**Hand-over note: visit to a robotics teaching lab**

They need a small differential-drive robot base for indoor teaching. Students drive it round classrooms and map them. Other schools want the same, so plan on 300 a year, at about 700 dollars without battery.

**Size and mass.** It goes on a shelf and between desk legs: at most 260 mm wide, 310 mm long and 240 mm high, scanner included. Under 4 kg with its battery, so that a pupil can carry it.

**Driving.** 1 m/s on dry floors, ramps of 5 degrees, and forwards over floor strips 3 mm high, all with 2 kg aboard. Wheel travel must be readable to 0.5 mm, without lost motion on reversing.

**Payload.** Their carrier hangs in two halves, one each side. Each has an 18 mm flange with two M4 holes; the four holes form an 80 x 80 mm square. The load's centre stays within 20 mm of the square's middle and no higher than the robot's top face.

**What they use now and want on it**
- Raspberry Pi 5, M2.5 holes on 58 x 49 mm.
- Camera, 25 x 24 mm, M2 holes on 21 x 12.5 mm. A second may follow.
- Lidar, 52 mm across and 38.5 mm high, three M2.5 holes on a 42 mm circle, 12 m range. Nothing may stand in its scan.
- Battery packs, 74 x 70 x 56 mm, 0.59 kg, 21.6 V, 5.2 Ah. Three hours at 30 W; charged with the robot closed, changed with one key.

**Safety.** A stop button halts it within 0.5 m from full speed on the level, while the computer stays on. A hand may lean on the middle of the top, or hit the button, with 200 N.

**Our side.** We are a sheet-metal and turning shop. Our brake can't fold a channel deeper than it is wide, and one person assembles at a bench with hand tools and an arbor press.

# The design

**What the floor asks of each wheel**

I budget 3.4 kg with battery, so 5.4 kg laden. On 80 mm wheels, 1 m/s is 240 rpm. Starting up the ramp at 0.5 m/s² takes 5.4 × (9.81 × sin 5° + 0.5) = 7.3 N, or 7.3 × 0.04 / 2 = 0.15 N m a wheel before rolling drag. The floor strip is harder. A 25 mm caster wheel carrying 22 N needs 22 × 0.855 = 19 N to mount 3 mm, which is 0.38 N m a wheel. I set 0.3 N m rated and 1 N m peak.

**Design decisions**

1. **Two driven wheels and one tail caster.** A second caster at the nose would steady braking, but four rigid supports let a driven wheel lift on an uneven floor, and the map suffers. Three always touch. The price is that hard braking lifts the tail. I estimate the mass centre 35 mm behind the axle and 66 mm high. With the payload as high and as far forward as allowed, these become 33.5 and 105 mm, and the caster lifts at 5.4 × 9.81 × 33.5/105 × 0.04/2 = 0.34 N m a wheel, with the rotors' inertia left out. The controller therefore holds braking and backing to 0.3 N m; the peak is for driving forwards.

2. **Motors in the hubs, without gears.** At the 260 mm limit, two 32 mm tyres leave 196 mm, and two 70 mm gearmotors would fit between them. But one degree of gear play is 0.7 mm at the tyre, or 0.23 degrees of heading over a 172 mm track: about 50 mm at 12 m. A direct drive has no such play and leaves the body free.
   - The bought stator is 45 mm across with a 20 mm stack. Fourteen 2 mm magnets in a steel ring of 50 mm bore leave a 0.5 mm gap.
   - Rated torque asks 0.3 / (2π × 0.0225² × 0.02) = 4.7 kPa of gap shear, modest for a closed hub.
   - At 0.45 N m/A the peak takes 2.2 A. Through 7.25 ohm, warm winding and bridge together, that is 16 V from a flat pack's 18 V.
   - A 1024-line encoder on the axis reads 251/1024 = 0.25 mm of travel.

3. **A fixed hollow shaft, held in one beam.** The leads leave through its 7 mm bore, so none crosses a turning joint. The 2 mm walls alone would hold a shaft over 2 mm of its length. A 6061 beam on the floor gives each shaft 20 mm, and one reamed bore lines up both. A cap drawn into a notch by two screws stops turning and pulling out. With a palm on the stop, a wheel carries about 90 N. Scrubbing can add as much sideways at the tread, 40 mm below the axis. At the notch that makes 90 × (42 + 40) = 7,400 N mm on 133 mm³, or 56 MPa, little for C45 steel.

4. **Two 6001 bearings per wheel**, one each side of the stator, with centres 40.5 mm apart and the tyre's plane between them. The outer rings turn under the load, so they are pressed into the covers; the inner rings slide on the shaft. A wave washer takes out the play.

5. **A folded aluminium shell.** If moulds for a plastic shell cost 20,000 dollars, the first year's 300 robots carry 67 dollars each, a tenth of the price. Folded 2 mm 5052 needs no mould. The walls are 143 mm high and 96 mm apart, too deep for our brake as one U. So the body is two L-shaped halves that meet with a 0.3 mm gap along the floor, joined by beam, tray and end panels.

6. **The battery over the caster.** The caster is 36 mm high and the underside 24 mm, so the caster hangs from a raised tray through a 52 mm floor opening. The pack sits in the same tray, 124 mm behind the axle. It gives 0.72 of the 1.17 N m that keeps the tail down.

7. **A clear top.** The lidar's head starts 25 mm above the lid and the stop knob ends at 19 mm. The knob's place is over 6 mm inside the triangle of the wheels, however the caster is swung. The lid's 30 mm skirts make it a channel: 200 N in the middle gives 11,100 N mm on 565 mm³ at the side holes, or 20 MPa. Crosswise, the flat top between the skirts works harder: 200 × 100 / 4 = 5,000 N mm on some 100 mm of sheet, or 75 MPa, under half the yield of 5052. A palm on the stop bends the 84 mm left beside its hole: 200 × 32 × 68 / 100 = 4,350 N mm, or 78 MPa.

8. **Electronics on the wall, computer level on posts.** The controller, 98 x 76 mm, stands upright on the right wall and leaves the floor to the computer. The stop opens the motor supply and drops two relays, which join each motor's phases through resistors; the computer's supply stays on.

**How each piece is made**

- Body halves, lid and end panels: 5052, laser-cut, folded at 2 mm inside radius, tumbled, powder-coated. The front panel has 0.5 mm of play a side for coating and bend scatter; its clinch-nut holes, close to the bends, are drilled after folding.
- Battery tray: the same sheet, uncoated. Foam pads: laser-cut.
- Axle beam and caps: 6061 flat bar, sawn and machined. The beam is reamed while solid, then opened.
- Shafts (C45), collars and spacers (stainless 303), rotor rings (mild steel), hub covers (6061): turned.
- Tyres: natural rubber moulded on the rings.
- Magnet cages, Hall spacers, encoder carriers: sintered PA12, since a few hundred a year don't pay for moulds.
- Circuit boards: FR4.

**Bought parts**

Mainly stators, magnets, bearings, O-rings, caster, battery, lidar, computer, camera, switches, sockets, plugs and fasteners.

**Leads**

- Phase, Hall and encoder leads rise between the beam's ends to keyed plugs of three sizes.
- The controller's supply and charging leads run through tie mounts on the right wall, clear of the pack's way out. The battery plug's own leads fold back over the rear panel.
- The lidar lead has a service loop.

**Assembly**

1. Screw both body halves to the beam.
2. Build each wheel on its shaft. The inner bearing is on the shaft before the magnets reach the stator, and keeps them off the teeth.
3. Slide each wheel home and tighten its cap from below.
4. Fit caster, pads and strap to the tray, then the tray to the floor.
5. Fit computer, controller and plugs, then the front and rear panels.
6. Lower the battery, strap it and connect it.
7. Fit the lid with lidar and stop.

For a battery change, four M3 screws free the lid, which lifts until a hand reaches the stop's plug; the lidar's lead, which runs behind the controller, is unplugged at the lidar. With its strap and plug undone, the pack lifts 23 mm by its loop, moves 35 mm forward and comes out. Two screws from below release a wheel, once its three plugs are pulled and its cap is lifted.

**Check against the brief**

- Width 230 mm of 260, length 276 mm of 310, height 209.5 mm of 240: met.
- Mass: 3.4 kg is a budget, to be weighed.
- 1 m/s: met by calculation. Back EMF of 11.3 V plus 4.8 V at rated current is 16.1 V of 18 V.
- Ramp with 2 kg: met on torque, 0.15 N m plus drag against 0.3 N m.
- 3 mm strip, forwards: torque is enough; grip to be tested. In reverse the 0.3 N m limit may stall it.
- Wheel travel: met in resolution, 0.25 mm a line against 0.5 mm, and no gears; the encoder's own error is to be measured.
- Payload pattern (M4, 80 x 80 mm), computer (M2.5, 58 x 49 mm), lidar (M2.5, 42 mm circle) and both camera places (M2, 21 x 12.5 mm): met.
- Clear scan: met, as long as the load's top stays below the lidar's head. A deck above the lidar is not rated.
- Three hours: met by calculation, 21.6 × 5.2 / 30 = 3.7 h.
- Charging closed, battery change with one key: met, by the socket in the rear panel and a 2 mm hexagon key that fits all four lid screws, though the lid's two rear screws want fresh thread locker each time.
- Stop within 0.5 m: to be tested. Estimated braking of 0.29 N m a wheel at 1 m/s gives 14.5 N, fading with speed, so 5.4 × 1 / 14.5 = 0.37 m plus the rotors' inertia. Standing on a ramp after a stop: missed. It doesn't park: on the ramp the robot creeps, and can run into someone or off the ramp's edge. Before release each wheel needs a brake that without power holds more than (4 + 2) × 9.81 × sin 5° × 0.04 / 2 = 0.10 N m, the heaviest case that the brief allows, and the relays' resistors must be raised until both together stay within 0.3 N m. Still to be worked out are the brake's kind, its place at the wheel and the power that holds it off, and then, from its greatest torque, the resistors. The model has neither the brakes nor the raised resistors.
- 200 N on top: met by calculation. A palm on the stop, laden and with the caster swung forward, puts about 155 N on the caster, which asks for a rating of at least 155 / 9.81 = 16 kg. One rated for 10 kg, or 98 N, would fall short by 57 N, so the caster has a polyamide wheel and is rated for 20 kg, or 196 N. Before release it must be tested standing.
- Controller heat: to be measured, with the 5 V converter at its full 5 A.
- Assembly by one person with hand tools and an arbor press: not shown. The force that the clinch nuts need in 2 mm sheet has to be compared with what the press gives, and a first robot built that way.
- Price: not costed. Parts and labour at 300 a year must be added up against the 700 dollars before release. The mould-free shell, printed small parts and bought lidar and caster serve it.

design.py (build123d, millimetres) builds the pieces and their assembly, and ends with product, the parts list, where each made piece names the folder of its shop programs. Its other words: bodies: what moves as one, the first standing still; joins: how the copies of a body hold; joints: a tree, each at 0 in the pose drawn; rolls: how it runs on the floor; cables: drawn only; order: each copy with the way it comes from, and how far; show: about six seconds of the product at work; along: threaded on before the wire is fixed; in_place: wound, tied or threaded where it sits; carries: the load of its use; yearly: how many are made in a year; spec: the ratings, loads, sizes and flows of such a product; drives: what moves each axis; tools: tool points with their payload. Part 1 of 3:

FILE: design.py
"""Compact differential-drive robot base: folded aluminium shell, two gearless hub motors, tail caster, lidar and camera."""
import math

from build123d import *


# ---- Shell. The front edge of the body is y = 0, and the robot drives toward -y.
SHEET = 2
BEND_R = 2  # inside radius, the least that this alloy takes
OUTER_R = SHEET + BEND_R
WIDTH, LENGTH = 100, 261
BOTTOM, TOP = 24, 171
DECK = BOTTOM + SHEET
WALL_X = WIDTH / 2
WALL_TOP, WALL_CORNER_R = 167, 8
SEAM = 0.3  # the walls are too high to fold as one U on the brake, so two halves meet along the middle of the floor
EASE_R = 2  # corners that a hand meets
RECESS_DEPTH, RECESS_Z = 4.5, (63, 143)
M2_CLEAR, M25_CLEAR, M3_CLEAR = 2.2, 2.9, 3.4
CLINCH_HOLE = 4.2
SUNK = {2.5: (M25_CLEAR, 4.7), 3: (M3_CLEAR, 5.6), 4: (4.9, 7.5)}  # DIN 965 screws lie flush under the floor: hole and head for each thread
VENT_W, VENT_LONG, VENT_SHORT = 3, 63, 31
# Side vents: y, z, length, width
SIDE_VENTS = [(22, 98.5, VENT_LONG, VENT_W, 90), (44, 98.5, VENT_LONG, VENT_W, 90), (33, 115, 30, VENT_W, 90),
              (30.5, 76.5, 43, 8.5, 90), (58, 58, 32, VENT_W, 0), (35.5, 50.5, 32, VENT_W, 0)]
PANEL_SCREW_Y, PANEL_SCREW_Z = 6.5, (37, 148.5)

LID_X = WALL_X + 0.3 + SHEET
LID_LENGTH, SKIRT_Z, SKIRT_CORNER_R, SKIRT_TAIL_R = 266, 141, 3, 7
GUARD_Y, GUARD_Z = 272, (150, 166)
GUARD_X = 40  # how far the skirts' tails turn in
# The payload rides low, as a saddle: each half hangs over a wheel in the owner's carrier, whose flange, 18 wide, is screwed to two M4 clinch nuts at the lid's edge.
# Its room is x 56 to 115 on each side, y 60 to 220 and z 85 to the lid's top (1.6 litres), so that nothing stands in the scan or over the stop.
PAYLOAD_Y, PAYLOAD_PATTERN, PAYLOAD_HOLE = 140, (80, 80), 5.4
STOP_AT, STOP_D = (18, 151), 16  # x, y on the lid: below the scan, and over 6 inside the triangle of the wheels however the caster is swung

DOME_D, DOME_H, DOME_Z = 22.5, 2.2, 155
DOME_HOLE = 16
SIDE_DOMES_Y = (58.5, 88, 142.5, 184.5, 241)
FRONT_DOMES_X = (-27, 0, 27)
DOME_NOTCH = 19  # the walls clear the plugs, so that the lid lifts off

PANEL_PLAY = 0.5  # a side, for the powder coat and the scatter of four bends
PANEL_X = WALL_X - SHEET - PANEL_PLAY
FRONT_Y, FRONT_Z = -SHEET, (29.5, 166.5)
FRONT_HEAD_X = 46.3
FRONT_FLANGE_Y, FRONT_FLANGE_TOP = 14, 153
LID_REST_W = 6  # a finger on each flange carries the lid, with its screw holes in line
SLIT_W = 1.6  # relief slits as wide as the laser cuts cleanly
SLIT_X, BEND_SLOT_Z = 42.5, (107, 125.5)
KEYHOLE_W, KEYHOLE_Z = 18.5, (4, 9.5)
FRONT_VENTS = [(0, 66.5, VENT_LONG), (-5, 71, VENT_SHORT)]
WINDOW, WINDOW_Z, CAMERA_X, SPARE_WINDOW_X = 11, 122.5, 2, -29
CAMERA_HOLES = [(0, -10.5), (0, 10.5), (12.5, -10.5), (12.5, 10.5)]  # Raspberry Pi camera pattern, from the lens
CAMERA_POSTS = [(CAMERA_X + a, WINDOW_Z + b) for a, b in CAMERA_HOLES]
SPARE_POSTS = [(SPARE_WINDOW_X + b, WINDOW_Z - a) for a, b in CAMERA_HOLES]
CAMERA_POST_L = 10
CAMERA_Y = FRONT_Y + CAMERA_POST_L

REAR_Y, REAR_FLANGE_Y, REAR_FLANGE_X, REAR_FACE_Z = 256, 239.5, 45, (31, 164)
REAR_SCREWS = [(x, 245.5) for x in (-30, 30)]
REAR_VENTS_Z = (101, 109, 117)
SWITCH_AT, FUSE_AT, JACK_AT, NETWORK_AT = (8, 151), (-20, 151), (-32, 131), (34, 144)  # x, z, high enough for the battery to lift over the tray's end
FUSE_D, JACK_D, SWITCH_HOLE = 12, 8, (19.4, 13.1)
RJ45, NETWORK_HOLE, NETWORK_EARS, NETWORK_DEPTH = (11.8, 8.5), (14, 16), (-13.5, 13.5), 26
NETWORK_SCREWS = [(NETWORK_AT[0], NETWORK_AT[1] + z) for z in NETWORK_EARS]
COATED = SHEET + 0.25  # what a clip must span

# ---- Tail: caster, tray and battery
CASTER_Y, CASTER_H, CASTER_TRAIL, CASTER_WHEEL_D, CASTER_WHEEL_W = 196, 36, 11, 25, 13
CASTER_PLATE, CASTER_HOLES = (38, 33, 1), [(x, y) for x in (-15, 15) for y in (-11.5, 11.5)]
CASTER_OPENING = 52
BATTERY, BATTERY_Y, CELL_R = (74, 70, 56), 213, 9  # 18650 cells lying lengthwise, four wide and three high; as far back as it goes, to keep the tail down
FOAM, PAD, END_PAD = 3, (68, 66), (68, 20)
TRAY_X, TRAY_END, STUD_HOLE = 44, 62, 3
TRAY_Y = [BATTERY_Y + way * (BATTERY[1] / 2 + FOAM + SHEET) for way in (-1, 1)]
TRAY_TOP = CASTER_H + SHEET
TRAY_SCREWS = [(x, y) for x in (-32, 32) for y in (184, 235)]
BATTERY_Z = TRAY_TOP + FOAM
STRAP_W, STRAP_T, STRAP_Y, STRAP_SLOT, STRAP_SLOT_X = 16, 1.2, 222, (3, 20), 38
PULL_W, PULL_T, PULL_R, PULL_Y = 12, 0.6, 18, 206  # webbing round the battery, with a loop for a finger
BATTERY_WAY = (23, 35, 110)  # it comes out upward over the tray's end, forward from under the rear panel's parts, and upward
BATTERY_PLUG_Y, BATTERY_PLUG_H, BATTERY_PLUG_IN = 190, 12, 6
BATTERY_PLUG_Z = BATTERY_Z + BATTERY[2] - BATTERY_PLUG_IN
BATTERY_CONTACT, BATTERY_POLES_X = (2.6, 14), (-2.5, 2.5)  # XT30: plus, minus

# ---- Hub motor. Stations are distances from the robot's middle plane, along the axle.
AXLE_Y, TYRE_R, TYRE_W, TRACK = 89, 40, 32, 172
TYRE_SHOULDER, TYRE_FLANK, TYRE_CROWN_W, TYRE_SHOULDER_R = 34, (36.5, 8), 1.2, 2.5  # the inner flank is hollow, the outer one straight
WHEEL_TURN = 17
RING_OD, RING_ID, RING_W = 62, 50, 30
RING_KEY = (6, 1)  # groove that keys the tyre: width, depth
RING_IN, RING_OUT = (TRACK - RING_W) / 2, (TRACK + RING_W) / 2
COVER_R, COVER_RIM, COVER_TOP_R, COVER_H, COVER_BLEND = 30.8, 1.5, 17.2, 14, 3
COVER_SCREW_R, COVER_SCREWS, COVER_SEAT, COVER_CBORE = 28, 6, 1.3, 5
COVER_THREAD, COVER_TAP_DRILL, COVER_THREAD_L, COVER_DRILL_L = 2.5, 2.05, 6, 8
SPIGOT_D, SPIGOT_L = RING_ID - 0.04, 3
SEAL_ID, SEAL_CORD, SEAL_GROOVE_D, SEAL_GROOVE_W, SEAL_Z = 48, 1, 48.4, 1.3, -1.4
LEAD_IN, SEAT_LEAD_IN, RING_LEAD_IN = 0.3, 0.5, 0.4
BEARING_ID, BEARING_OD, BEARING_W, BEARING_SPLIT = 12, 28, 8, (17.1, 17.7)  # 6001
BALL_CIRCLE, BALL_D = 20, 4.8
BEARING_SHOULDER_D, SEAT_D, JOURNAL_D = 23, BEARING_OD - 0.02, BEARING_ID - 0.01  # the outer rings turn under the load and are pressed (N7); the inner rings stand and slide (g6)
INNER_BEARING_S, OUTER_BEARING_S = 58.5, 99
WAVE_WASHER, WAVE_STRIP, WAVES, WAVE_TURNS = (12.3, 15.6, 1.2), 0.25, 3.5, 3  # at its fitted height; 2.3 when free
WAVE_PRESS = 0.2  # how far it reaches into the outer bearing's inner ring as drawn
WAVE_S = OUTER_BEARING_S - WAVE_WASHER[2]
CAVITY_D, CAVITY_DEPTH = 46.6, 4
CAP_CAVITY_Z = OUTER_BEARING_S - RING_OUT
CAP_SEAT_Z = CAP_CAVITY_Z + BEARING_W
INNER_SEAT_Z = RING_IN - INNER_BEARING_S
CAP_POCKET_Z, CAP_MAGNET_Z, CAP_MAGNET_HOLE, ENCODER_MAGNET = 12, 13, 6.1, (6, 1.5)
SLOTS, POLES = 12, 14
STATOR_D, STATOR_BORE, STACK, STACK_S = 45, 15, 20, 75.5
YOKE_R, SHOE_R, TOOTH_W, SLOT_MOUTH = 11, 20.4, 4.4, 2
COIL_R, COIL_END, JUMPER_R = (12, 20), 2.5, (11.2, 12.6)
MAGNET_T, MAGNET_ARC, GLUE = 2, 22, 0.03
CAGE_R, CAGE_FINGER, CAGE_S = (23.2, 24.9), (1.2, 18), RING_IN + SPIGOT_L  # fingers: width, length
SHAFT_IN, SHAFT_OUT, SHAFT_BORE = 24, OUTER_BEARING_S + BEARING_W, 7
STUB_D, SHAFT_COLLAR_D, STATOR_SEAT_D = 11.96, 17, STATOR_BORE + 0.03
CLIP_GROOVE_D, CLIP_GROOVE_W, CLIP_T = 11.5, 1.1, 1  # DIN 471, 12 x 1
CROSS_HOLE_D, CROSS_HOLE_S = 6.5, 71.5
FLAT_H, NOTCH_W = 5, 16.6  # the notch lets the shaft go home, until circlip, spacer and collar bear on the wall
BUSH_HOLE, BUSH_HEAD, RUBBER_GRIP = 5.4, (10, 1.5), 0.2
LEAD_BUSH_HOLE, LEAD_BUSH_L, LEAD_BUSH_HEAD = 5.7, 2.5, (7.6, 0.8)
COLLAR_D, COLLAR_W, COLLAR_BORE = 31, 4.4, 12.1
SPACER_D, SPACER_W, SPACER_EDGE_R = 30, 1.8, 0.8
SPACER_NOSE_D, SPACER_L = 16, INNER_BEARING_S - CLIP_T - WALL_X - COLLAR_W
AXLE_HOLE = 13
BLOCK, BLOCK_X, BLOCK_BORE = (20, 35, 18.5), 35.5, 12  # each end of the axle beam
BEAM_L, BEAM_WEB, BEAM_SCREW_X = 2 * BLOCK_X + BLOCK[0], 7, 15
BLOCK_SCREW_Y, BLOCK_HOLE, BLOCK_CHAMFER, BLOCK_RELIEF = 11, 4.3, 0.5, 0.6
AXLE_CAP, CAP_THREAD, CAP_PITCH = (16, 34, 8), 4, 0.7

SMALL_BOARD_T = 0.8
HALL_BOARD_R, HALL_BOARD_ARC, HALL_ANGLES = (13, 22.6), 150, (-60, 0, 60)  # 60 electrical degrees apart
HALL_BODY, HALL_LEAD_R, HALL_PITCH, HALL_HOLE = (1.5, 4, 3), 21.3, 1.27, 0.75  # TO-92S
HALL_SPACER_T, HALL_SPACER_R, HALL_RELIEF = 2, 12.4, (22, 3.2, 1.2)  # keeps the board's solder joints off the coils
HALL_S = STACK_S - COIL_END - HALL_SPACER_T
WIRE_PITCH, WIRE_HOLE, HALL_WIRES_X, ENCODER_WIRES_Y = 3.6, 0.6, 15.2, 3.6
CARRIER_D, CARRIER_H, CARRIER_WALL, CARRIER_SPIGOT, CARRIER_BORE = 11.4, 3, 1, (6.8, 6), 3.5  # the outer bearing passes over it
LUG_DEPTH, LUG_W, LUG_PLAY = 0.8, 2, 0.1

# ---- Electronics
BOARD_T = 1.6
CONTROLLER, CONTROLLER_AT, CONTROLLER_R = (98, 76), (34, 67), 3  # size and lower front corner (y, z)
CONTROLLER_SCREWS = [(55, 74.5), (55, 105.5), (80.5, 92.5), (80.5, 123.5)]
CONTROLLER_HOLES = [(y - CONTROLLER_AT[0], z - CONTROLLER_AT[1]) for y, z in CONTROLLER_SCREWS]
CONTROLLER_HOLE, CONTROLLER_GAP = 2.7, 8
CONTROLLER_RESTS, REST_D = [(85, 24), (85, 56)], 6  # behind the plugs
CONTROLLER_X = -WALL_X + SHEET + CONTROLLER_GAP
# JST series: pitch, end wall past the last pin, body from and to across the pins, height, pin, hole, plug's rise
JST = {"SH": (1, 1.5, -1.5, 1.4, 4.25, 0.2, 0, 2), "PH": (2, 1.95, -2.8, 1.7, 6, 0.5, 0.75, 2), "XH": (2.5, 2.45, -3.4, 2.35, 7, 0.64, 0.95, 2.8), "VH": (3.96, 2.9, -5.2, 4.5, 11, 1.14, 1.7, 4.5)}
VH_PEG, VH_PEG_HOLE = (-1.5, 3.4), 1.45
PLUG_GRIP = 0.03  # by how much a plug is thicker than its socket is wide
# Sockets on the controller: series, ways, middle of the pins, angle
SOCKETS = {"supply": ("VH", 2, 53, 68, 90), "stop": ("VH", 3, 64.5, 67.5, 90), "computer": ("XH", 6, 7, 41, 90), "charge": ("XH", 2, 92.5, 68, 90),
           "right phase": ("XH", 3, 65, 14, 90), "left phase": ("XH", 3, 65, 42, 90),
           "right hall": ("PH", 6, 93, 27, 90), "left hall": ("PH", 6, 93, 42.5, 90),
           "right encoder": ("PH", 4, 93, 13.5, 90), "left encoder": ("PH", 4, 93, 56, 90)}
WALL_RUN_X, WALL_RUN_Z, WALL_RUN_Y, WALL_RUN_PITCH = -44.4, 135, 137, 2.2  # leads reach the walls ahead of the battery's way out, and leave them behind it
WALL_TIES = [(-1, (150, 188, 226), WALL_RUN_Z), (1, (165, 205), NETWORK_AT[1])]  # wall, places along y, z
LIDAR_RUN_Y = 38
RISERS_X = (1.5, 8, 12)  # where the phase, Hall and encoder leads turn up
TIE_MOUNTS = [(-1, LIDAR_RUN_Y, 137, 90), *[(side, y, z, 0) for side, places, z in WALL_TIES for y in places]]  # wall, y, z, angle
PI, PI_FRONT, PI_POST_L = (56, 85), 3, 40  # Raspberry Pi
PI_HOLES = [(x, PI_FRONT + y) for x in (-24.5, 24.5) for y in (3.5, 61.5)]  # 58 x 49
PI_Z = DECK + PI_POST_L
PI_TOP = PI_Z + BOARD_T
PI_HEADER_X, PI_USB_X, PI_USB_Z, PI_CAMERA_AT = -24.5, -19, 4.3, (20.5, PI_FRONT + 48.5)
PI_NETWORK_X, PI_NETWORK_Z, PI_SERIAL_AT, PI_POWER_AT = 17.8, 6.5, (24.5, PI_FRONT + 32.5), (PI[0] / 2 + 1, PI_FRONT + 11.2)
USB_C, USB_C_SHELL, POWER_GRIP = (8.3, 2.5, 6.2), (9, 3.2, 7.4), (12, 16, 9)  # the plug's blade, its socket, and its angled grip
PI_PORTS_Y = PI_FRONT + PI[1] + 3
CARD, CARD_Y = (11, 15, 1), PI_FRONT + 6  # microSD
LIDAR_Y, LIDAR_D, LIDAR_BASE_H, LIDAR_HEAD_D, LIDAR_H = 91, 52, 25, 35, 38.5
LIDAR_FOOT_H, LIDAR_FOOT_R, LIDAR_POCKET = 2.5, 21, (20, 13.5)  # feet
LIDAR_TURN, LIDAR_LEAD_R, LIDAR_FLAT = 222, 20, 23.5
LIDAR_PLUG, LIDAR_PLUG_IN, LIDAR_PLUG_Z = (8, 11, 6), 2, 6
GROMMET_HOLE, GROMMET_SLIT = 14, 0.3  # the lidar's plug passes the bare hole, and the slit grommet then closes round its lead
LIDAR_FEET = [LIDAR_TURN + a for a in (60, 180, 300)]


def polar(r, angle, y=0):
    return r * math.cos(math.radians(angle)), y + r * math.sin(math.radians(angle))


def half_section(*points):
    """A closed outline (radius, height), to revolve about z."""
    with BuildSketch(Plane.XZ) as section:
        Polygon(*points, align=None)
    return section.sketch


def span(a0, a1, b0, b1, mode=Mode.ADD):
    """A rectangle between two pairs of limits, in the sketch that is open."""
    with Locations(((a0 + a1) / 2, (b0 + b1) / 2)):
        return Rectangle(abs(a1 - a0), abs(b1 - b0), mode=mode)


def corners_at(sketch, *places):
    return [sketch.vertices().sort_by_distance((*place, 0))[0] for place in places]


LOW = (Align.CENTER, Align.CENTER, Align.MIN)
HIGH = (Align.CENTER, Align.CENTER, Align.MAX)


# ---------------------------------------------------------------- shell
def body_half(side):
    """One wall with its half of the floor. Axle beam, tray and both panels join the halves."""
    with BuildPart() as body:
        with BuildSketch(Plane.XZ) as section:
            span(-WALL_X, WALL_X, BOTTOM, WALL_TOP)
            fillet(corners_at(section, (-WALL_X, BOTTOM), (WALL_X, BOTTOM)), OUTER_R)
            span(-WALL_X + SHEET, WALL_X - SHEET, DECK, WALL_TOP, Mode.SUBTRACT)
            fillet(corners_at(section, (-WALL_X + SHEET, DECK), (WALL_X - SHEET, DECK)), BEND_R)
        extrude(amount=-LENGTH)
        fillet(body.edges().filter_by(Axis.X).group_by(Axis.Z)[-1].group_by(Axis.Y)[0], WALL_CORNER_R)
        with BuildSketch(Plane.YZ):  # through both walls
            span(LENGTH - RECESS_DEPTH, LENGTH, *RECESS_Z)
            for y, z, length, width, angle in SIDE_VENTS:
                with Locations((y, z)):
                    SlotOverall(length, width, rotation=angle)
            for y in SIDE_DOMES_Y:
                span(y - DOME_NOTCH / 2, y + DOME_NOTCH / 2, DOME_Z, WALL_TOP)
                with Locations((y, DOME_Z)):
                    Circle(DOME_NOTCH / 2)
            with Locations(*[(PANEL_SCREW_Y, z) for z in PANEL_SCREW_Z]):
                Circle(M3_CLEAR / 2)
            with Locations((AXLE_Y, TYRE_R)):
                Circle(AXLE_HOLE / 2)
        extrude(amount=WALL_X, both=True, mode=Mode.SUBTRACT)
        fillet([e for e in body.edges().filter_by(Axis.X).group_by(Axis.Z)[-1] if e.center().Y > 2 * WALL_CORNER_R], EASE_R)
        with BuildSketch(Plane.YZ):  # the controller hangs on the right wall
            with Locations(*CONTROLLER_SCREWS):
                Circle(M25_CLEAR / 2)
        extrude(amount=-WALL_X, mode=Mode.SUBTRACT)
        with Locations((0, CASTER_Y, DECK)):  # holes in the floor
            Hole(CASTER_OPENING / 2, SHEET)
        for size, places in FLOOR_SCREWS.items():
            with Locations(*[facing((x, y, BOTTOM), DOWN) for x, y in places]):
                CounterSinkHole(SUNK[size][0] / 2, SUNK[size][1] / 2, SHEET, 90)
        split(bisect_by=Plane((side * SEAM / 2, 0, 0), z_dir=(side, 0, 0)))
    return body.part


def make_body():
    return body_half(-1)


def make_left_body():
    return body_half(1)


def make_lid():
    inside, under, tail = LID_X - SHEET, TOP - SHEET, GUARD_Y - OUTER_R
    with BuildPart() as lid:
        with BuildSketch(Plane.XZ) as section:
            span(-LID_X, LID_X, TOP - OUTER_R - 1, TOP)
            fillet(corners_at(section, (-LID_X, TOP), (LID_X, TOP)), OUTER_R)
            span(-inside, inside, SKIRT_Z, under, Mode.SUBTRACT)
            fillet(corners_at(section, (-inside, under), (inside, under)), BEND_R)
        extrude(amount=-LID_LENGTH)
        with BuildSketch(Plane.YZ.offset(inside)) as skirt:
            span(0, tail, SKIRT_Z, GUARD_Z[1])
            fillet(corners_at(skirt, (0, SKIRT_Z)), SKIRT_CORNER_R)
            fillet(corners_at(skirt, (tail, SKIRT_Z)), SKIRT_TAIL_R)
            span(tail - 1, tail, SKIRT_Z, GUARD_Z[0], Mode.SUBTRACT)
            with Locations(*[(y, DOME_Z) for y in SIDE_DOMES_Y]):
                Circle(DOME_HOLE / 2, mode=Mode.SUBTRACT)
            with Locations((PANEL_SCREW_Y, PANEL_SCREW_Z[1])):
                Circle(M3_CLEAR / 2, mode=Mode.SUBTRACT)
        extrude(amount=SHEET)
        with BuildSketch(Plane.XY.offset(GUARD_Z[0])) as guard:  # the skirt's tail turns in round the wall's end
            span(GUARD_X, LID_X, tail - 1, GUARD_Y)
            fillet(corners_at(guard, (LID_X, GUARD_Y)), OUTER_R)
            span(GUARD_X, inside, tail - 1, GUARD_Y - SHEET, Mode.SUBTRACT)
            fillet(corners_at(guard, (inside, GUARD_Y - SHEET)), BEND_R)
        extrude(amount=GUARD_Z[1] - GUARD_Z[0])
        fillet([e for e in lid.edges().filter_by(Axis.Y) if abs(e.center().X - GUARD_X) < 0.1], EASE_R)
        mirror(about=Plane.YZ)
        with BuildSketch(Plane.XY.offset(under)):  # holes in the top
            with Locations(*REAR_SCREWS):
                Circle(M3_CLEAR / 2)
            with Locations(*LIDAR_SCREWS):
                Circle(M25_CLEAR / 2)
            with Locations(GROMMET_AT):
                Circle(GROMMET_HOLE / 2)
            with Locations(*PAYLOAD_NUTS):
                Circle(PAYLOAD_HOLE / 2)
            with Locations(STOP_AT):
                Circle(STOP_D / 2 + 0.2)
        extrude(amount=SHEET, mode=Mode.SUBTRACT)
    return lid.part


def make_front_panel():
    inside, back = PANEL_X - SHEET, FRONT_Y + SHEET
    with BuildPart() as panel:
        with BuildSketch(Plane.XY.offset(FRONT_Z[0])) as section:
            span(-PANEL_X, PANEL_X, FRONT_Y, FRONT_FLANGE_Y)
            fillet(corners_at(section, (-PANEL_X, FRONT_Y), (PANEL_X, FRONT_Y)), OUTER_R)
            span(-inside, inside, back, FRONT_FLANGE_Y, Mode.SUBTRACT)
            fillet(corners_at(section, (-inside, back), (inside, back)), BEND_R)
        extrude(amount=FRONT_FLANGE_TOP - FRONT_Z[0])
        with BuildSketch(Plane.XY.offset(FRONT_FLANGE_TOP)):  # the lid's rests
            for side in SIDES:
                span(side * inside, side * PANEL_X, FRONT_FLANGE_Y - LID_REST_W, FRONT_FLANGE_Y)
        extrude(amount=TOP - SHEET - FRONT_FLANGE_TOP)
        with BuildSketch(Plane.XZ.offset(-back)):  # the head stands free of the flanges
            span(-SLIT_X, SLIT_X, FRONT_FLANGE_TOP, FRONT_Z[1])
            span(-FRONT_HEAD_X, FRONT_HEAD_X, FRONT_FLANGE_TOP + SLIT_W, FRONT_Z[1])
        extrude(amount=SHEET)
        with BuildSketch(Plane.XZ.offset(-back)):
            for x in FRONT_DOMES_X:
                span(x - KEYHOLE_W / 2, x + KEYHOLE_W / 2, DOME_Z + KEYHOLE_Z[0], DOME_Z + KEYHOLE_Z[1])
                with Locations((x, DOME_Z)):
                    Circle(DOME_HOLE / 2)
            with Locations((CAMERA_X, WINDOW_Z), (SPARE_WINDOW_X, WINDOW_Z)):
                Rectangle(WINDOW, WINDOW)
            with Locations(*CAMERA_POSTS, *SPARE_POSTS):
                Circle(CLINCH_HOLE / 2)
            for x, z, length in FRONT_VENTS:
                with Locations((x, z)):
                    SlotOverall(length, VENT_W)
        extrude(amount=SHEET, mode=Mode.SUBTRACT)
        half = math.degrees(SLIT_W / 2 / (BEND_R + 0.38 * SHEET))  # a slit along the bend spares the standoffs beside it
        with BuildSketch(Plane.XY.offset(BEND_SLOT_Z[0])):
            with Locations((-PANEL_X + OUTER_R, FRONT_Y + OUTER_R)):
                Polygon((0, 0), polar(2 * OUTER_R, 225 - half), polar(2 * OUTER_R, 225 + half), align=None)
        extrude(amount=BEND_SLOT_Z[1] - BEND_SLOT_Z[0], mode=Mode.SUBTRACT)
        with BuildSketch(Plane.YZ):
            with Locations(*[(PANEL_SCREW_Y, z) for z in PANEL_SCREW_Z]):
                Circle(CLINCH_HOLE / 2)
        extrude(amount=PANEL_X, both=True, mode=Mode.SUBTRACT)
    return panel.part


def make_rear_panel():
    under, inside = TOP - SHEET, REAR_Y - SHEET
    with BuildPart() as panel:
        with BuildSketch(Plane.YZ) as section:
            span(REAR_FLANGE_Y, REAR_Y, DECK, under)
            fillet(corners_at(section, (REAR_Y, DECK), (REAR_Y, under)), OUTER_R)
            span(REAR_FLANGE_Y, inside, DECK + SHEET, under - SHEET, Mode.SUBTRACT)
            fillet(corners_at(section, (inside, DECK + SHEET), (inside, under - SHEET)), BEND_R)
        extrude(amount=REAR_FLANGE_X, both=True)
        with BuildSketch(Plane.XZ.offset(-REAR_Y)):
            span(-PANEL_X, PANEL_X, *REAR_FACE_Z)
        extrude(amount=SHEET)
        with BuildSketch(Plane.XZ.offset(-REAR_Y)):
            for at, thread in ((FUSE_AT, FUSE_D), (JACK_AT, JACK_D)):
                with Locations(at):
                    Circle(thread / 2 + 0.2)
            with Locations(SWITCH_AT):
                Rectangle(*SWITCH_HOLE)
            with Locations(NETWORK_AT):
                RectangleRounded(*NETWORK_HOLE, 1)
            with Locations(*NETWORK_SCREWS):
                Circle(M3_CLEAR / 2)
            with Locations(*[(0, z) for z in REAR_VENTS_Z]):
                SlotOverall(VENT_LONG, VENT_W)
        extrude(amount=SHEET, mode=Mode.SUBTRACT)
        with BuildSketch():
            with Locations(*REAR_SCREWS):
                Circle(CLINCH_HOLE / 2)
        extrude(amount=TOP, mode=Mode.SUBTRACT)
    return panel.part


def make_battery_tray():  # its ends stop the battery; its legs and the caster's studs are clinched in from above and lie flush
    front, rear = TRAY_Y
    with BuildPart() as tray:
        with BuildSketch(Plane.YZ) as section:
            span(front, rear, CASTER_H, TRAY_END)
            fillet(corners_at(section, (front, CASTER_H), (rear, CASTER_H)), OUTER_R)
            span(front + SHEET, rear - SHEET, TRAY_TOP, TRAY_END, Mode.SUBTRACT)
            fillet(corners_at(section, (front + SHEET, TRAY_TOP), (rear - SHEET, TRAY_TOP)), BEND_R)
        extrude(amount=TRAY_X, both=True)
        fillet(tray.edges().filter_by(Axis.Y).group_by(Axis.Z)[-1], 3 * EASE_R)
        with BuildSketch():
            with Locations(*TRAY_SCREWS):
                Circle(CLINCH_HOLE / 2)
            with Locations(*CASTER_STUDS):
                Circle(STUD_HOLE / 2)
            with Locations((-STRAP_SLOT_X, STRAP_Y), (STRAP_SLOT_X, STRAP_Y)):
                SlotOverall(STRAP_SLOT[1], STRAP_SLOT[0], rotation=90)
        extrude(amount=TRAY_TOP, mode=Mode.SUBTRACT)
    return tray.part


def make_battery_pad():
    return make_block(*PAD, FOAM, 3)


def make_end_pad():
    return make_block(*END_PAD, FOAM, 3)


# ---------------------------------------------------------------- axle mounts
def make_axle_beam():  # one reamed bore keeps both shafts in line; the leads rise through the gap between its ends
    (end, width, height), axis_z = BLOCK, TYRE_R - DECK
    with BuildPart() as beam:
        Box(BEAM_L, width, height, align=LOW)
        with Locations((0, 0, BEAM_WEB)):
            Box(BEAM_L - 2 * end, width, height, align=LOW, mode=Mode.SUBTRACT)
        with Locations((0, 0, axis_z)):
            Cylinder(BLOCK_BORE / 2, BEAM_L, rotation=(0, 90, 0), mode=Mode.SUBTRACT)
        with Locations(*[facing((side * BEAM_L / 2, 0, axis_z), (-side, 0, 0)) for side in SIDES]):  # lead-ins for the shafts
            Cone(BLOCK_BORE / 2 + BLOCK_CHAMFER, BLOCK_BORE / 2, BLOCK_CHAMFER, align=LOW, mode=Mode.SUBTRACT)
        for places, hole in ((BLOCK_SCREWS, BLOCK_HOLE), (BEAM_SCREWS, CAP_THREAD)):
            with Locations(*[facing((x, y - AXLE_Y, 0), DOWN) for x, y in places]):  # sunk, as room for the cones of the floor's screws
                CounterSinkHole(hole / 2, BLOCK_HOLE / 2 + BLOCK_RELIEF, height, 90)
    return beam.part


def make_axle_cap():  # two screws from below draw it into the shaft's notch, 0.5 clear of the beam
    with BuildPart() as cap:
        Box(*AXLE_CAP, align=LOW)
        with Locations((0, -BLOCK_SCREW_Y, AXLE_CAP[2]), (0, BLOCK_SCREW_Y, AXLE_CAP[2])):
            Hole(CAP_THREAD / 2)
    return cap.part


def make_axle_collar():
    with BuildPart() as collar:
        Cylinder(COLLAR_D / 2, COLLAR_W, align=LOW)
        Cylinder(COLLAR_BORE / 2, COLLAR_W, align=LOW, mode=Mode.SUBTRACT)
        chamfer(collar.edges().filter_by(GeomType.CIRCLE), LEAD_IN)
    return collar.part


def make_axle_spacer():
    with BuildPart() as spacer:
        Cylinder(SPACER_D / 2, SPACER_W, align=LOW)
        fillet(spacer.edges().filter_by(GeomType.CIRCLE).sort_by(Axis.Z)[-1], SPACER_EDGE_R)
        Cylinder(SPACER_NOSE_D / 2, SPACER_L, align=LOW)  # bears on the circlip
        Cylinder(COLLAR_BORE / 2, SPACER_L, align=LOW, mode=Mode.SUBTRACT)
        chamfer([e for e in spacer.edges().filter_by(GeomType.CIRCLE) if e.radius < COLLAR_BORE / 2 + 0.1], LEAD_IN)
    return spacer.part


# ---------------------------------------------------------------- hub motor: z runs outward along the axle, x is up
def shaft_outline():
    """Radius and station of the shaft's outside, from the inner end."""
    stub, journal, collar, seat, groove, c = STUB_D / 2, JOURNAL_D / 2, SHAFT_COLLAR_D / 2, STATOR_SEAT_D / 2, CLIP_GROOVE_D / 2, SEAT_LEAD_IN
    shoulder, clip = INNER_BEARING_S + BEARING_W, INNER_BEARING_S - CLIP_GROOVE_W
    return [(stub - c, SHAFT_IN), (stub, SHAFT_IN + c), (stub, clip), (groove, clip), (groove, INNER_BEARING_S), (journal, INNER_BEARING_S),
            (journal, shoulder), (collar, shoulder), (collar, STACK_S), (seat, STACK_S), (seat, WAVE_S - LEAD_IN), (seat - LEAD_IN, WAVE_S),
            (journal, WAVE_S), (journal, SHAFT_OUT - c), (journal - c, SHAFT_OUT)]


def make_shaft():  # its origin is the robot's middle plane
    bore = SHAFT_BORE / 2
    with BuildPart() as shaft:
        revolve(half_section(*shaft_outline(), (bore + LEAD_IN, SHAFT_OUT), (bore, SHAFT_OUT - LEAD_IN), (bore, SHAFT_IN + LEAD_IN), (bore + LEAD_IN, SHAFT_IN)), Axis.Z)
        with BuildSketch(Plane.XZ):  # the flat that takes the motor's torque
            span(FLAT_H, STUB_D, BLOCK_X - NOTCH_W / 2, BLOCK_X + NOTCH_W / 2)
        extrude(amount=STUB_D, both=True, mode=Mode.SUBTRACT)
        with Locations((0, 0, CROSS_HOLE_S)):  # Hall lead upward, phase lead downward
            Cylinder(CROSS_HOLE_D / 2, 2 * SHAFT_COLLAR_D, rotation=(0, 90, 0), mode=Mode.SUBTRACT)
    return shaft.part


def ring_outline():
    outer, half, (key_w, key_depth) = RING_OD / 2, RING_W / 2, RING_KEY
    return [(outer, -half), (outer, -key_w / 2), (outer - key_depth, -key_w / 2), (outer - key_depth, key_w / 2), (outer, key_w / 2), (outer, half)]


def make_rotor_ring():  # the magnets' back iron
    bore, half, c = RING_ID / 2, RING_W / 2, RING_LEAD_IN
    with BuildPart() as ring:
        revolve(half_section(*ring_outline(), (bore + c, half), (bore, half - c), (bore, c - half), (bore + c, -half)), Axis.Z)
        with BuildPart(mode=Mode.PRIVATE) as hole:
            drill = COVER_TAP_DRILL / 2
            revolve(half_section((0, half), (COVER_THREAD / 2, half), (COVER_THREAD / 2, half - COVER_THREAD_L), (drill, half - COVER_THREAD_L),
                                 (drill, half - COVER_DRILL_L), (0, half - COVER_DRILL_L - 0.6 * drill)), Axis.Z)
            mirror(about=Plane.XY)
        with PolarLocations(COVER_SCREW_R, COVER_SCREWS):
            add(hole.part, mode=Mode.SUBTRACT)
    return ring.part


def make_tyre():
    half, (flank_r, flank_z) = TYRE_W / 2, TYRE_FLANK
    lip = [(RING_OD / 2, -half), *ring_outline()[1:-1], (RING_OD / 2, half)]
    with BuildPart() as tyre:
        with BuildSketch(Plane.XZ) as section:
            with BuildLine():
                Polyline((TYRE_SHOULDER, -half), *lip, (TYRE_SHOULDER, half), (TYRE_R, TYRE_CROWN_W / 2), (TYRE_R, -TYRE_CROWN_W / 2))
                ThreePointArc((TYRE_SHOULDER, -half), (flank_r, -flank_z), (TYRE_R, -TYRE_CROWN_W / 2))
            make_face()
            fillet(corners_at(section, (TYRE_SHOULDER, half), (TYRE_SHOULDER, -half)), TYRE_SHOULDER_R)
        revolve(axis=Axis.Z)
    return tyre.part


def cover_section(*inside):
    """Half section of a hub cover: spigot with its seal groove, rim and cone. z = 0 lies on the rotor ring."""
    spigot, groove = SPIGOT_D / 2, SEAL_GROOVE_D / 2
    low, high = SEAL_Z - SEAL_GROOVE_W / 2, SEAL_Z + SEAL_GROOVE_W / 2
    with BuildSketch(Plane.XZ) as section:
        Polygon((spigot - LEAD_IN, -SPIGOT_L), (spigot, LEAD_IN - SPIGOT_L), (spigot, low), (groove, low), (groove, high), (spigot, high), (spigot, 0),
                (COVER_R, 0), (COVER_R, COVER_RIM), (COVER_TOP_R, COVER_H), *inside, align=None)
        fillet(corners_at(section, (COVER_TOP_R, COVER_H)), COVER_BLEND)
    return section.sketch


def cover_screw_holes():
    with PolarLocations(COVER_SCREW_R, COVER_SCREWS):
        Cylinder(M25_CLEAR / 2, COVER_H, align=LOW, mode=Mode.SUBTRACT)
        with Locations((0, 0, COVER_SEAT)):  # the heads' recesses run out through the rim
            Cylinder(COVER_CBORE / 2, COVER_H, align=LOW, mode=Mode.SUBTRACT)
            Box(COVER_CBORE, COVER_CBORE, COVER_H, align=(Align.MIN, Align.CENTER, Align.MIN), mode=Mode.SUBTRACT)


def make_hub_cap():
    seat, pocket, magnet, cavity = SEAT_D / 2, BEARING_SHOULDER_D / 2, CAP_MAGNET_HOLE / 2, CAVITY_D / 2
    with BuildPart() as cap:
        revolve(cover_section((0, COVER_H), (0, CAP_MAGNET_Z), (magnet, CAP_MAGNET_Z), (magnet, CAP_POCKET_Z), (pocket, CAP_POCKET_Z), (pocket, CAP_SEAT_Z),
                              (seat, CAP_SEAT_Z), (seat, CAP_CAVITY_Z + SEAT_LEAD_IN), (seat + SEAT_LEAD_IN, CAP_CAVITY_Z), (cavity, CAP_CAVITY_Z), (cavity, -SPIGOT_L)), Axis.Z)  # bores
        cover_screw_holes()
    return cap.part


def make_inner_cover():
    seat, hole, cavity = SEAT_D / 2, BEARING_SHOULDER_D / 2, CAVITY_D / 2
    with BuildPart() as cover:
        revolve(cover_section((hole, COVER_H), (hole, INNER_SEAT_Z), (seat, INNER_SEAT_Z), (seat, CAVITY_DEPTH + SEAT_LEAD_IN), (seat + SEAT_LEAD_IN, CAVITY_DEPTH),
                              (cavity, CAVITY_DEPTH), (cavity, -SPIGOT_L)), Axis.Z)  # bores
        cover_screw_holes()
    return cover.part


def make_stator_core():  # forty sheets of 0.5 mm as one solid, with slots at 0, 30, 60 degrees and so on
    with BuildPart() as core:
        with BuildSketch():
            Circle(STATOR_D / 2)
            Circle(SHOE_R + 0.2, mode=Mode.SUBTRACT)
            with PolarLocations(SHOE_R, SLOTS):
                Rectangle(6, SLOT_MOUTH, mode=Mode.SUBTRACT)
            with PolarLocations((YOKE_R + SHOE_R) / 2, SLOTS, 180 / SLOTS):
                Rectangle(SHOE_R - YOKE_R + 2, TOOTH_W)
            Circle(YOKE_R)
            Circle(STATOR_BORE / 2, mode=Mode.SUBTRACT)
        extrude(amount=STACK)
        for angle in HALL_ANGLES:  # seats of the Hall sensors
            with Locations(Rot(0, 0, angle) * Pos(HALL_LEAD_R + 0.5, 0)):
                Box(HALL_BODY[0] + 1, HALL_BODY[1], HALL_BODY[2], align=LOW, mode=Mode.SUBTRACT)
    return core.part


def make_stator_winding():  # twelve coils of 72 turns of 0.375 wire, and as one ring the jumpers that join them in star
    with BuildPart() as coil:
        for r in COIL_R:
            with BuildSketch(Plane.YZ.offset(r)):
                with Locations((0, STACK / 2)):
                    RectangleRounded(2 * r * math.tan(math.pi / SLOTS) - 0.4, STACK + 2 * COIL_END, 2)
        loft(ruled=True)
        Box(STATOR_D, TOOTH_W, STACK, align=LOW, mode=Mode.SUBTRACT)
    with BuildPart() as winding:
        with PolarLocations(0, SLOTS, 180 / SLOTS):
            add(coil.part)
        revolve(half_section((JUMPER_R[0], -2.1), (JUMPER_R[1], -2.1), (JUMPER_R[1], -0.3), (JUMPER_R[0], -0.3)), Axis.Z)
    return winding.part


def make_rotor_magnet():
    outer = RING_ID / 2 - GLUE
    with BuildPart() as magnet:
        revolve(half_section((RING_ID / 2 - MAGNET_T, 0), (outer, 0), (outer, STACK), (RING_ID / 2 - MAGNET_T, STACK)), Axis.Z, MAGNET_ARC)
    return magnet.part


def make_magnet_cage():  # its ring lies on the inner cover's spigot and stops the magnets; its fingers keep the pole pitch
    (inner, outer), (width, length), ring = CAGE_R, CAGE_FINGER, STACK_S - CAGE_S
    with BuildPart() as cage:
        with BuildSketch() as section:
            Circle(outer)
            Circle(inner, mode=Mode.SUBTRACT)
        extrude(amount=ring)
        with BuildSketch(Plane.XY.offset(ring)):
            with PolarLocations(outer, POLES, MAGNET_ARC / 2 + 180 / POLES):
                Rectangle(2 * MAGNET_T, width)
            add(section.sketch, mode=Mode.INTERSECT)
        extrude(amount=length)
        chamfer(cage.faces().group_by(Axis.Z)[-1].edges().filter_by(GeomType.LINE), LEAD_IN / 2)
    return cage.part


def hall_sector(inner):
    """The arc that the Hall board and its spacer cover."""
    outer, half = HALL_BOARD_R[1], HALL_BOARD_ARC / 2
    with BuildSketch() as sector:
        with BuildLine():
            for r in (inner, outer):
                CenterArc((0, 0), r, -half, HALL_BOARD_ARC)
            for angle in (-half, half):
                Line(polar(inner, angle), polar(outer, angle))
        make_face()
    return sector.sketch


def make_hall_spacer():  # z = 0 lies on the coil ends
    length, width, depth = HALL_RELIEF
    with BuildPart() as spacer:
        with BuildSketch():
            add(hall_sector(HALL_SPACER_R))
            with Locations(*[Rot(0, 0, angle) * Pos(HALL_LEAD_R + 1, 0) for angle in HALL_ANGLES]):  # notches for the sensors' legs
                Rectangle(3, HALL_BODY[1], mode=Mode.SUBTRACT)
        extrude(amount=HALL_SPACER_T)
        with BuildSketch(Plane.XY.offset(HALL_SPACER_T)):  # a blind pocket for the wires' joints
            with Locations((HALL_WIRES_X, 0)):
                SlotOverall(length, width, rotation=90)
        extrude(amount=-depth, mode=Mode.SUBTRACT)
    return spacer.part


def hall_lead_holes():
    return [Rot(0, 0, angle) * Pos(HALL_LEAD_R, k * HALL_PITCH) for angle in HALL_ANGLES for k in (-1, 0, 1)]


def make_hall_board():
    with BuildPart() as board:
        with BuildSketch():
            add(hall_sector(HALL_BOARD_R[0]))
            with Locations(*hall_lead_holes()):
                Circle(HALL_HOLE / 2, mode=Mode.SUBTRACT)
            with Locations((HALL_WIRES_X, 0)), GridLocations(0, WIRE_PITCH, 1, 6):
                Circle(WIRE_HOLE / 2, mode=Mode.SUBTRACT)
        extrude(amount=SMALL_BOARD_T)
    return board.part


def make_hall_sensor():
    with BuildPart() as sensor:
        Box(*HALL_BODY, align=LOW)
        with GridLocations(0, HALL_PITCH, 1, 3):
            Cylinder(HALL_HOLE / 2 - 0.03, STACK_S - HALL_S + SMALL_BOARD_T + 0.6, align=HIGH)
    return sensor.part


def make_encoder_carrier():  # a cup whose two lugs centre the board; z = 0 lies on the shaft's end
    bore, (spigot_d, spigot_l), rim, top = CARRIER_BORE / 2, CARRIER_SPIGOT, CARRIER_D / 2, CARRIER_H + SMALL_BOARD_T
    with BuildPart() as carrier:
        revolve(half_section((bore, -spigot_l), (spigot_d / 2 - LEAD_IN, -spigot_l), (spigot_d / 2, LEAD_IN - spigot_l), (spigot_d / 2, 0), (rim, 0),
                             (rim, top), (rim - CARRIER_WALL, top), (rim - CARRIER_WALL, CARRIER_WALL), (bore, CARRIER_WALL)), Axis.Z)
        with BuildSketch(Plane.XY.offset(CARRIER_H)):  # the board's seat
            Circle(rim + 1)
            with PolarLocations(rim, 2):
                RectangleRounded(2 * LUG_DEPTH, LUG_W, 0.5, mode=Mode.SUBTRACT)
        extrude(amount=SMALL_BOARD_T, mode=Mode.SUBTRACT)
    return carrier.part


def make_encoder_board():
    with BuildPart() as board:
        with BuildSketch():
            Circle(CARRIER_D / 2)
            with PolarLocations(CARRIER_D / 2, 2):
                RectangleRounded(2 * (LUG_DEPTH + LUG_PLAY), LUG_W + 2 * LUG_PLAY, 0.5 + LUG_PLAY, mode=Mode.SUBTRACT)
            with GridLocations(WIRE_PITCH, 2 * ENCODER_WIRES_Y, 2, 2):
                Circle(WIRE_HOLE / 2, mode=Mode.SUBTRACT)
        extrude(amount=SMALL_BOARD_T)
    return board.part


def make_circlip():
    with BuildPart() as clip:
        with BuildSketch():
            with Locations((-0.4, 0)):
                Circle(7.4)
            with Locations((7, -1.9), (7, 1.9)):
                Circle(1.4)
            Circle(CLIP_GROOVE_D / 2, mode=Mode.SUBTRACT)
            span(0, 10, -0.6, 0.6, Mode.SUBTRACT)
            with Locations((7.1, -1.9), (7.1, 1.9)):
                Circle(0.7, mode=Mode.SUBTRACT)
        extrude(amount=CLIP_T)
    return clip.part


def make_cable_bush():  # silicone, which is left out, seals and holds the three leads in it
    hole, shank, (head_d, head_t) = BUSH_HOLE / 2, (SHAFT_BORE + RUBBER_GRIP) / 2, BUSH_HEAD
    with BuildPart() as bush:
        revolve(half_section((hole, -head_t), (head_d / 2, -head_t), (head_d / 2, 0), (shank, 0), (shank, 5), (hole, 5)), Axis.Z)
    return bush.part


def make_lead_bush():  # lines the cross hole; z = 0 lies on the shaft's collar
    hole, shank, (head_d, head_t) = LEAD_BUSH_HOLE / 2, (CROSS_HOLE_D + RUBBER_GRIP) / 2, LEAD_BUSH_HEAD
    with BuildPart() as bush:
        revolve(half_section((hole, -LEAD_BUSH_L), (shank, -LEAD_BUSH_L), (shank, 0), (head_d / 2, 0), (head_d / 2, head_t), (hole, head_t)), Axis.Z)
    return bush.part


def make_inner_race():
    with BuildPart() as ring:
        add(make_ring(BEARING_ID, BEARING_SPLIT[0], BEARING_W))
        with Locations((0, 0, BEARING_W / 2)):
            Torus(BALL_CIRCLE / 2, BALL_D / 2 + 0.05, mode=Mode.SUBTRACT)
    return ring.part


def make_outer_race():  # with its seals, and its row of balls as one torus
    with BuildPart() as ring:
        add(make_ring(BEARING_SPLIT[1], BEARING_OD, BEARING_W))
        with Locations((0, 0, BEARING_W / 2)):
            Torus(BALL_CIRCLE / 2, BALL_D / 2)
    return ring.part


def make_wave_washer():  # flat wire, coiled on edge, whose turns bear crest on crest
    (bore, outside, height), steps, per_turn = WAVE_WASHER, 4, round(2 * WAVES)
    layer = (height + WAVE_PRESS) / WAVE_TURNS
    rise = layer - WAVE_STRIP - 0.02
    levels = [min(k // per_turn, WAVE_TURNS - 1) * layer + k % 2 * rise for k in range(per_turn * WAVE_TURNS + 1)]  # troughs and crests in turn
    for turn in range(1, WAVE_TURNS):  # where one turn climbs to the next
        levels[turn * per_turn] -= layer / 2
    with BuildPart() as washer:
        for half_wave, (start, end) in enumerate(zip(levels, levels[1:])):
            for k in range(steps + 1):
                with BuildSketch(Plane.XZ.rotated((0, 0, 180 / WAVES * (half_wave + k / steps)))):
                    z = start + (end - start) * math.sin(math.pi / 2 * k / steps) ** 2
                    span(bore / 2, outside / 2, z, z + WAVE_STRIP)
            loft()
    return washer.part


def make_camera_standoff():  # its closed head lies flush with the panel's face; the hexagon that bites into the sheet is left out
    with BuildPart() as standoff:
        Cylinder(CLINCH_HOLE / 2 + 0.02, CAMERA_POST_L, align=LOW)
        with Locations((0, 0, CAMERA_POST_L)):
            Hole(1, CAMERA_POST_L - 3)
    return standoff.part


def make_ring(bore, outside, height):
    """Washers and, without a bore, discs."""
    with BuildPart() as ring:
        Cylinder(outside / 2, height, align=LOW)
        if bore:
            Cylinder(bore / 2, height, align=LOW, mode=Mode.SUBTRACT)
    return ring.part


def make_o_ring():
    with BuildPart() as ring:
        Torus((SEAL_ID + SEAL_CORD) / 2, SEAL_CORD / 2)
    return ring.part


# ---------------------------------------------------------------- controller and its plugs
def pin_places(series, ways):
    return [((k - (ways - 1) / 2) * JST[series][0], 0) for k in range(ways)]


def peg_place(ways):
    return pin_places("VH", ways)[0][0] + VH_PEG[0], VH_PEG[1]

def make_controller():
    with BuildPart() as board:
        with BuildSketch():
            RectangleRounded(*CONTROLLER, CONTROLLER_R, align=(Align.MIN, Align.MIN))
            with Locations(*CONTROLLER_HOLES):
                Circle(CONTROLLER_HOLE / 2, mode=Mode.SUBTRACT)
            for series, ways, u, v, angle in SOCKETS.values():
                with Locations(Location((u, v), angle)):
                    with Locations(*pin_places(series, ways)):
                        Circle(JST[series][6] / 2, mode=Mode.SUBTRACT)
                    if series == "VH":
                        with Locations(peg_place(ways)):
                            Circle(VH_PEG_HOLE / 2, mode=Mode.SUBTRACT)
        extrude(amount=BOARD_T)
    return board.part


def plug_outline(series, ways, grip=0):
    """The plug's section, with the rib that keys it."""
    pitch, end, near, far, *_ = JST[series]
    half = (ways - 1) * pitch / 2 + end
    with BuildSketch() as outline:
        span(0.7 - half - grip / 2, half - 0.7 + grip / 2, near + 0.7 - grip / 2, far - 0.7 + grip / 2)
        span(-0.6, 0.6, 0, far)
    return outline.sketch


def make_socket(series, ways):
    pitch, end, near, far, height, _, hole, _ = JST[series]
    half = (ways - 1) * pitch / 2 + end
    with BuildPart() as socket:
        with BuildSketch():
            span(-half, half, near, far)
        extrude(amount=height)
        extrude(Pos(0, 0, 2) * plug_outline(series, ways), amount=height, mode=Mode.SUBTRACT)
        if hole:
            with Locations(*pin_places(series, ways)):
                Cylinder(hole / 2 - 0.03, 3.2, align=HIGH)
        if series == "VH":
            with Locations(peg_place(ways)):
                Cylinder(VH_PEG_HOLE / 2 - 0.1, 2, align=HIGH)
    return socket.part


def make_plug(series, ways):
    pitch, end, near, far, height, _, _, rise = JST[series]
    half = (ways - 1) * pitch / 2 + end
    with BuildPart() as plug:
        extrude(Pos(0, 0, 2) * plug_outline(series, ways, PLUG_GRIP), amount=height + rise - 2)
        with BuildSketch(Plane.XY.offset(height + rise)):  # finger grip
            span(-half, half, near + 0.7, far - 0.7)
        extrude(amount=-1)
    return plug.part


# ---------------------------------------------------------------- bought units
def make_computer():  # z = 0 is the board's underside
    with BuildPart() as computer:
        with BuildSketch():
            with Locations((0, PI_FRONT + PI[1] / 2)):
                RectangleRounded(*PI, 3)
            with Locations(*PI_HOLES):
                Circle(1.35, mode=Mode.SUBTRACT)
        extrude(amount=BOARD_T)
        with Locations((0, CARD_Y + 2.5)):  # card socket
            Box(CARD[0] + 1.5, CARD[1] - 4, CARD[2] + 0.4, align=HIGH)
        with Locations((0, CARD_Y)):
            Box(CARD[0] - PLUG_GRIP, CARD[1], CARD[2], align=HIGH, mode=Mode.SUBTRACT)
    return computer.part


def make_computer_ports():  # z = 0 is the board's top; two USB stacks and Ethernet, without the unused HDMI sockets
    with BuildPart() as ports:
        for x, width, depth, height in ((PI_USB_X, 14.6, 17.5, 16), (-1, 14.6, 17.5, 16), (PI_NETWORK_X, 16, 21.3, 13.6)):
            with Locations((x, PI_PORTS_Y - depth / 2)):
                Box(width, depth, height, align=LOW)
        with BuildSketch():  # three sockets as one piece
            span(-26, 25, PI_PORTS_Y - 17, PI_PORTS_Y - 15)
        extrude(amount=0.4)
        with BuildSketch(Plane.XZ.offset(-PI_PORTS_Y)):
            with Locations(*[(x, z) for x in (PI_USB_X, -1) for z in (PI_USB_Z, PI_USB_Z + 8.4)]):
                Rectangle(12, 4.5)
            with Locations((PI_NETWORK_X, PI_NETWORK_Z)):
                Rectangle(*RJ45)
        extrude(amount=9, mode=Mode.SUBTRACT)
    return ports.part


def make_computer_header():  # 2 x 20 pins
    with BuildPart() as header:
        with Locations((PI_HEADER_X, PI_FRONT + 32.5)):
            Box(5.08, 50.8, 2.5, align=LOW)
            with GridLocations(2.54, 2.54, 2, 20):
                Box(0.64, 0.64, 8.5, align=LOW)
    return header.part


def make_power_socket():  # USB-C; z = 0 is its mouth
    with BuildPart() as socket:
        Box(*USB_C_SHELL, align=HIGH)
        with BuildSketch():
            SlotOverall(*USB_C[:2])
        extrude(amount=-USB_C[2], mode=Mode.SUBTRACT)
    return socket.part


def make_power_plug():  # USB-C, angled; z = 0 is the socket's mouth, and the lead leaves along +y
    (width, height, thickness), below = POWER_GRIP, USB_C_SHELL[1]
    with BuildPart() as plug:
        with BuildSketch():
            SlotOverall(USB_C[0] + PLUG_GRIP, USB_C[1] + PLUG_GRIP)
        extrude(amount=-USB_C[2])
        with BuildSketch():
            with Locations((0, height / 2 - below)):
                RectangleRounded(width, height, 2)
        extrude(amount=thickness)
    return plug.part


def make_network_plug():  # z = 0 is the port's mouth
    with BuildPart() as plug:
        Box(RJ45[0] + PLUG_GRIP, RJ45[1] + PLUG_GRIP, 9, align=HIGH)
        with BuildSketch():
            RectangleRounded(13, 10, 2)
        extrude(amount=16)
    return plug.part


def make_network_socket():  # z = 0 lies on the panel's inner face; its two ears hold threaded inserts
    with BuildPart() as socket:
        with BuildSketch():
            RectangleRounded(NETWORK_HOLE[0] + 3, NETWORK_HOLE[1] + 3, 2)
        extrude(amount=-NETWORK_DEPTH)
        with BuildSketch():
            SlotCenterToCenter(NETWORK_EARS[1] - NETWORK_EARS[0], 8, rotation=90)
            with Locations(*[(0, y) for y in NETWORK_EARS]):
                Circle(1.5, mode=Mode.SUBTRACT)
        extrude(amount=-6)
        Box(RJ45[1], RJ45[0], 14, align=HIGH, mode=Mode.SUBTRACT)
    return socket.part


def make_cooler():  # finned plate with a blower
    with BuildPart() as cooler:
        with Locations((-3, PI_FRONT + 31)):
            Box(17, 17, 2.4, align=LOW)
        with BuildSketch(Plane.XY.offset(2.4)):
            span(-20, 13, PI_FRONT + 8, PI_FRONT + 62)
        extrude(amount=1.5)
        with Locations((-3.5, PI_FRONT + 19, 3.9)), GridLocations(4, 0, 9, 1):
            Box(1, 22, 7, align=LOW)
        with Locations((-3.5, PI_FRONT + 47, 3.9)):
            Box(30, 30, 8, align=LOW)
            with Locations((0, 0, 2)):
                Cylinder(12, 6, align=LOW, mode=Mode.SUBTRACT)
                Cylinder(6, 5, align=LOW)
    return cooler.part


def make_ribbon_socket():  # 22 ways, 0.5 apart
    with BuildPart() as socket:
        Box(15, 3, 4, align=LOW)
        Box(11.6, 0.5, 4, align=LOW, mode=Mode.SUBTRACT)
    return socket.part


def make_block(x, y, z, radius=0.5):
    """Pads, memory card and lidar plug."""
    with BuildPart() as block:
        with BuildSketch():
            RectangleRounded(x, y, radius)
        extrude(amount=z)
    return block.part


def make_usb_plug():  # z = 0 is the port's mouth; the serial bridge sits in the grip
    with BuildPart() as plug:
        Box(12 + PLUG_GRIP, 4.5 + PLUG_GRIP, 9, align=HIGH)
        with BuildSketch():
            RectangleRounded(15, 7.6, 2)
        extrude(amount=18)
    return plug.part


def make_camera():  # z = 0 is the board's lens side, and the lens looks along +z
    with BuildPart() as camera:
        with BuildSketch():
            with Locations((2.5, 0)):
                RectangleRounded(24, 25, 2)
            with Locations(*CAMERA_HOLES):
                Circle(M2_CLEAR / 2, mode=Mode.SUBTRACT)
        extrude(amount=-1)
        with Locations((-6.5, 0, -1)):  # ribbon socket
            Box(5.5, 20, 2.6, align=HIGH)
    return camera.part


def make_camera_lens():
    with BuildPart() as lens:
        Box(8.5, 8.5, 3.5, align=LOW)
        Cylinder(3.7, 5.8, align=LOW)
        with Locations((0, 0, 5.8)):
            Cone(1.2, 2.8, 0.8, align=HIGH, mode=Mode.SUBTRACT)
    return lens.part


def make_lidar_base():  # z = 0 lies on the lid; the lead's pocket faces +x
    with BuildPart() as base:
        with Locations((0, 0, LIDAR_FOOT_H)):
            Cylinder(LIDAR_D / 2, LIDAR_BASE_H - LIDAR_FOOT_H, align=LOW)
        fillet(base.edges().filter_by(GeomType.CIRCLE).sort_by(Axis.Z)[-1], 1)
        split(bisect_by=Plane.YZ.offset(LIDAR_FLAT), keep=Keep.BOTTOM)  # the flat round the pocket
        with BuildSketch():
            span(LIDAR_LEAD_R - LIDAR_PLUG[0] / 2, LIDAR_D, -LIDAR_POCKET[0] / 2, LIDAR_POCKET[0] / 2)
        extrude(amount=LIDAR_POCKET[1], mode=Mode.SUBTRACT)
        with Locations((LIDAR_LEAD_R - LIDAR_PLUG_IN, 0, LIDAR_PLUG_Z)):  # socket
            Box(LIDAR_PLUG[0], LIDAR_PLUG[1] - PLUG_GRIP, LIDAR_PLUG[2], align=LOW, mode=Mode.SUBTRACT)
        with Locations(*[polar(LIDAR_FOOT_R, a - LIDAR_TURN) for a in LIDAR_FEET]):
            Cylinder(3.5, LIDAR_FOOT_H, align=LOW)
            Cylinder(1.25, 6, align=LOW, mode=Mode.SUBTRACT)
        revolve(half_section((0, LIDAR_BASE_H), (4.05, LIDAR_BASE_H), (4.05, 18), (6.1, 18), (6.1, 15.9), (0, 15.9)), Axis.Z, mode=Mode.SUBTRACT)
    return base.part


def make_lidar_head():
    with BuildPart() as head:
        revolve(half_section((0, 15.95), (6, 15.95), (6, 17.95), (4, 17.95), (4, LIDAR_BASE_H + 0.2), (LIDAR_HEAD_D / 2, LIDAR_BASE_H + 0.2), (LIDAR_HEAD_D / 2, LIDAR_H), (0, LIDAR_H)), Axis.Z)
        fillet(head.edges().filter_by(GeomType.CIRCLE).sort_by(Axis.Z)[-1], 1)
    return head.part


def make_grommet():
    with BuildPart() as grommet:
        bore, neck, rim = 1.7, GROMMET_HOLE / 2, GROMMET_HOLE / 2 + 1.5
        revolve(half_section((bore, -1.5), (rim, -1.5), (rim, 0), (neck, 0), (neck, SHEET), (rim, SHEET), (rim, SHEET + 1.5), (bore, SHEET + 1.5)), Axis.Z)
        Box(GROMMET_HOLE, GROMMET_SLIT, GROMMET_HOLE, align=(Align.MIN, Align.CENTER, Align.CENTER), mode=Mode.SUBTRACT)
    return grommet.part


def make_tie_mount():  # with its tie, round leads that run along x
    with BuildPart() as mount:
        Box(12, 12, 1.2, align=LOW)
        with BuildSketch(Plane.YZ):
            with Locations((0, 3.6)):
                RectangleRounded(11.4, 6.8, 2.4)
                RectangleRounded(9.4, 4.8, 1.4, mode=Mode.SUBTRACT)
        extrude(amount=1.25, both=True)
    return mount.part
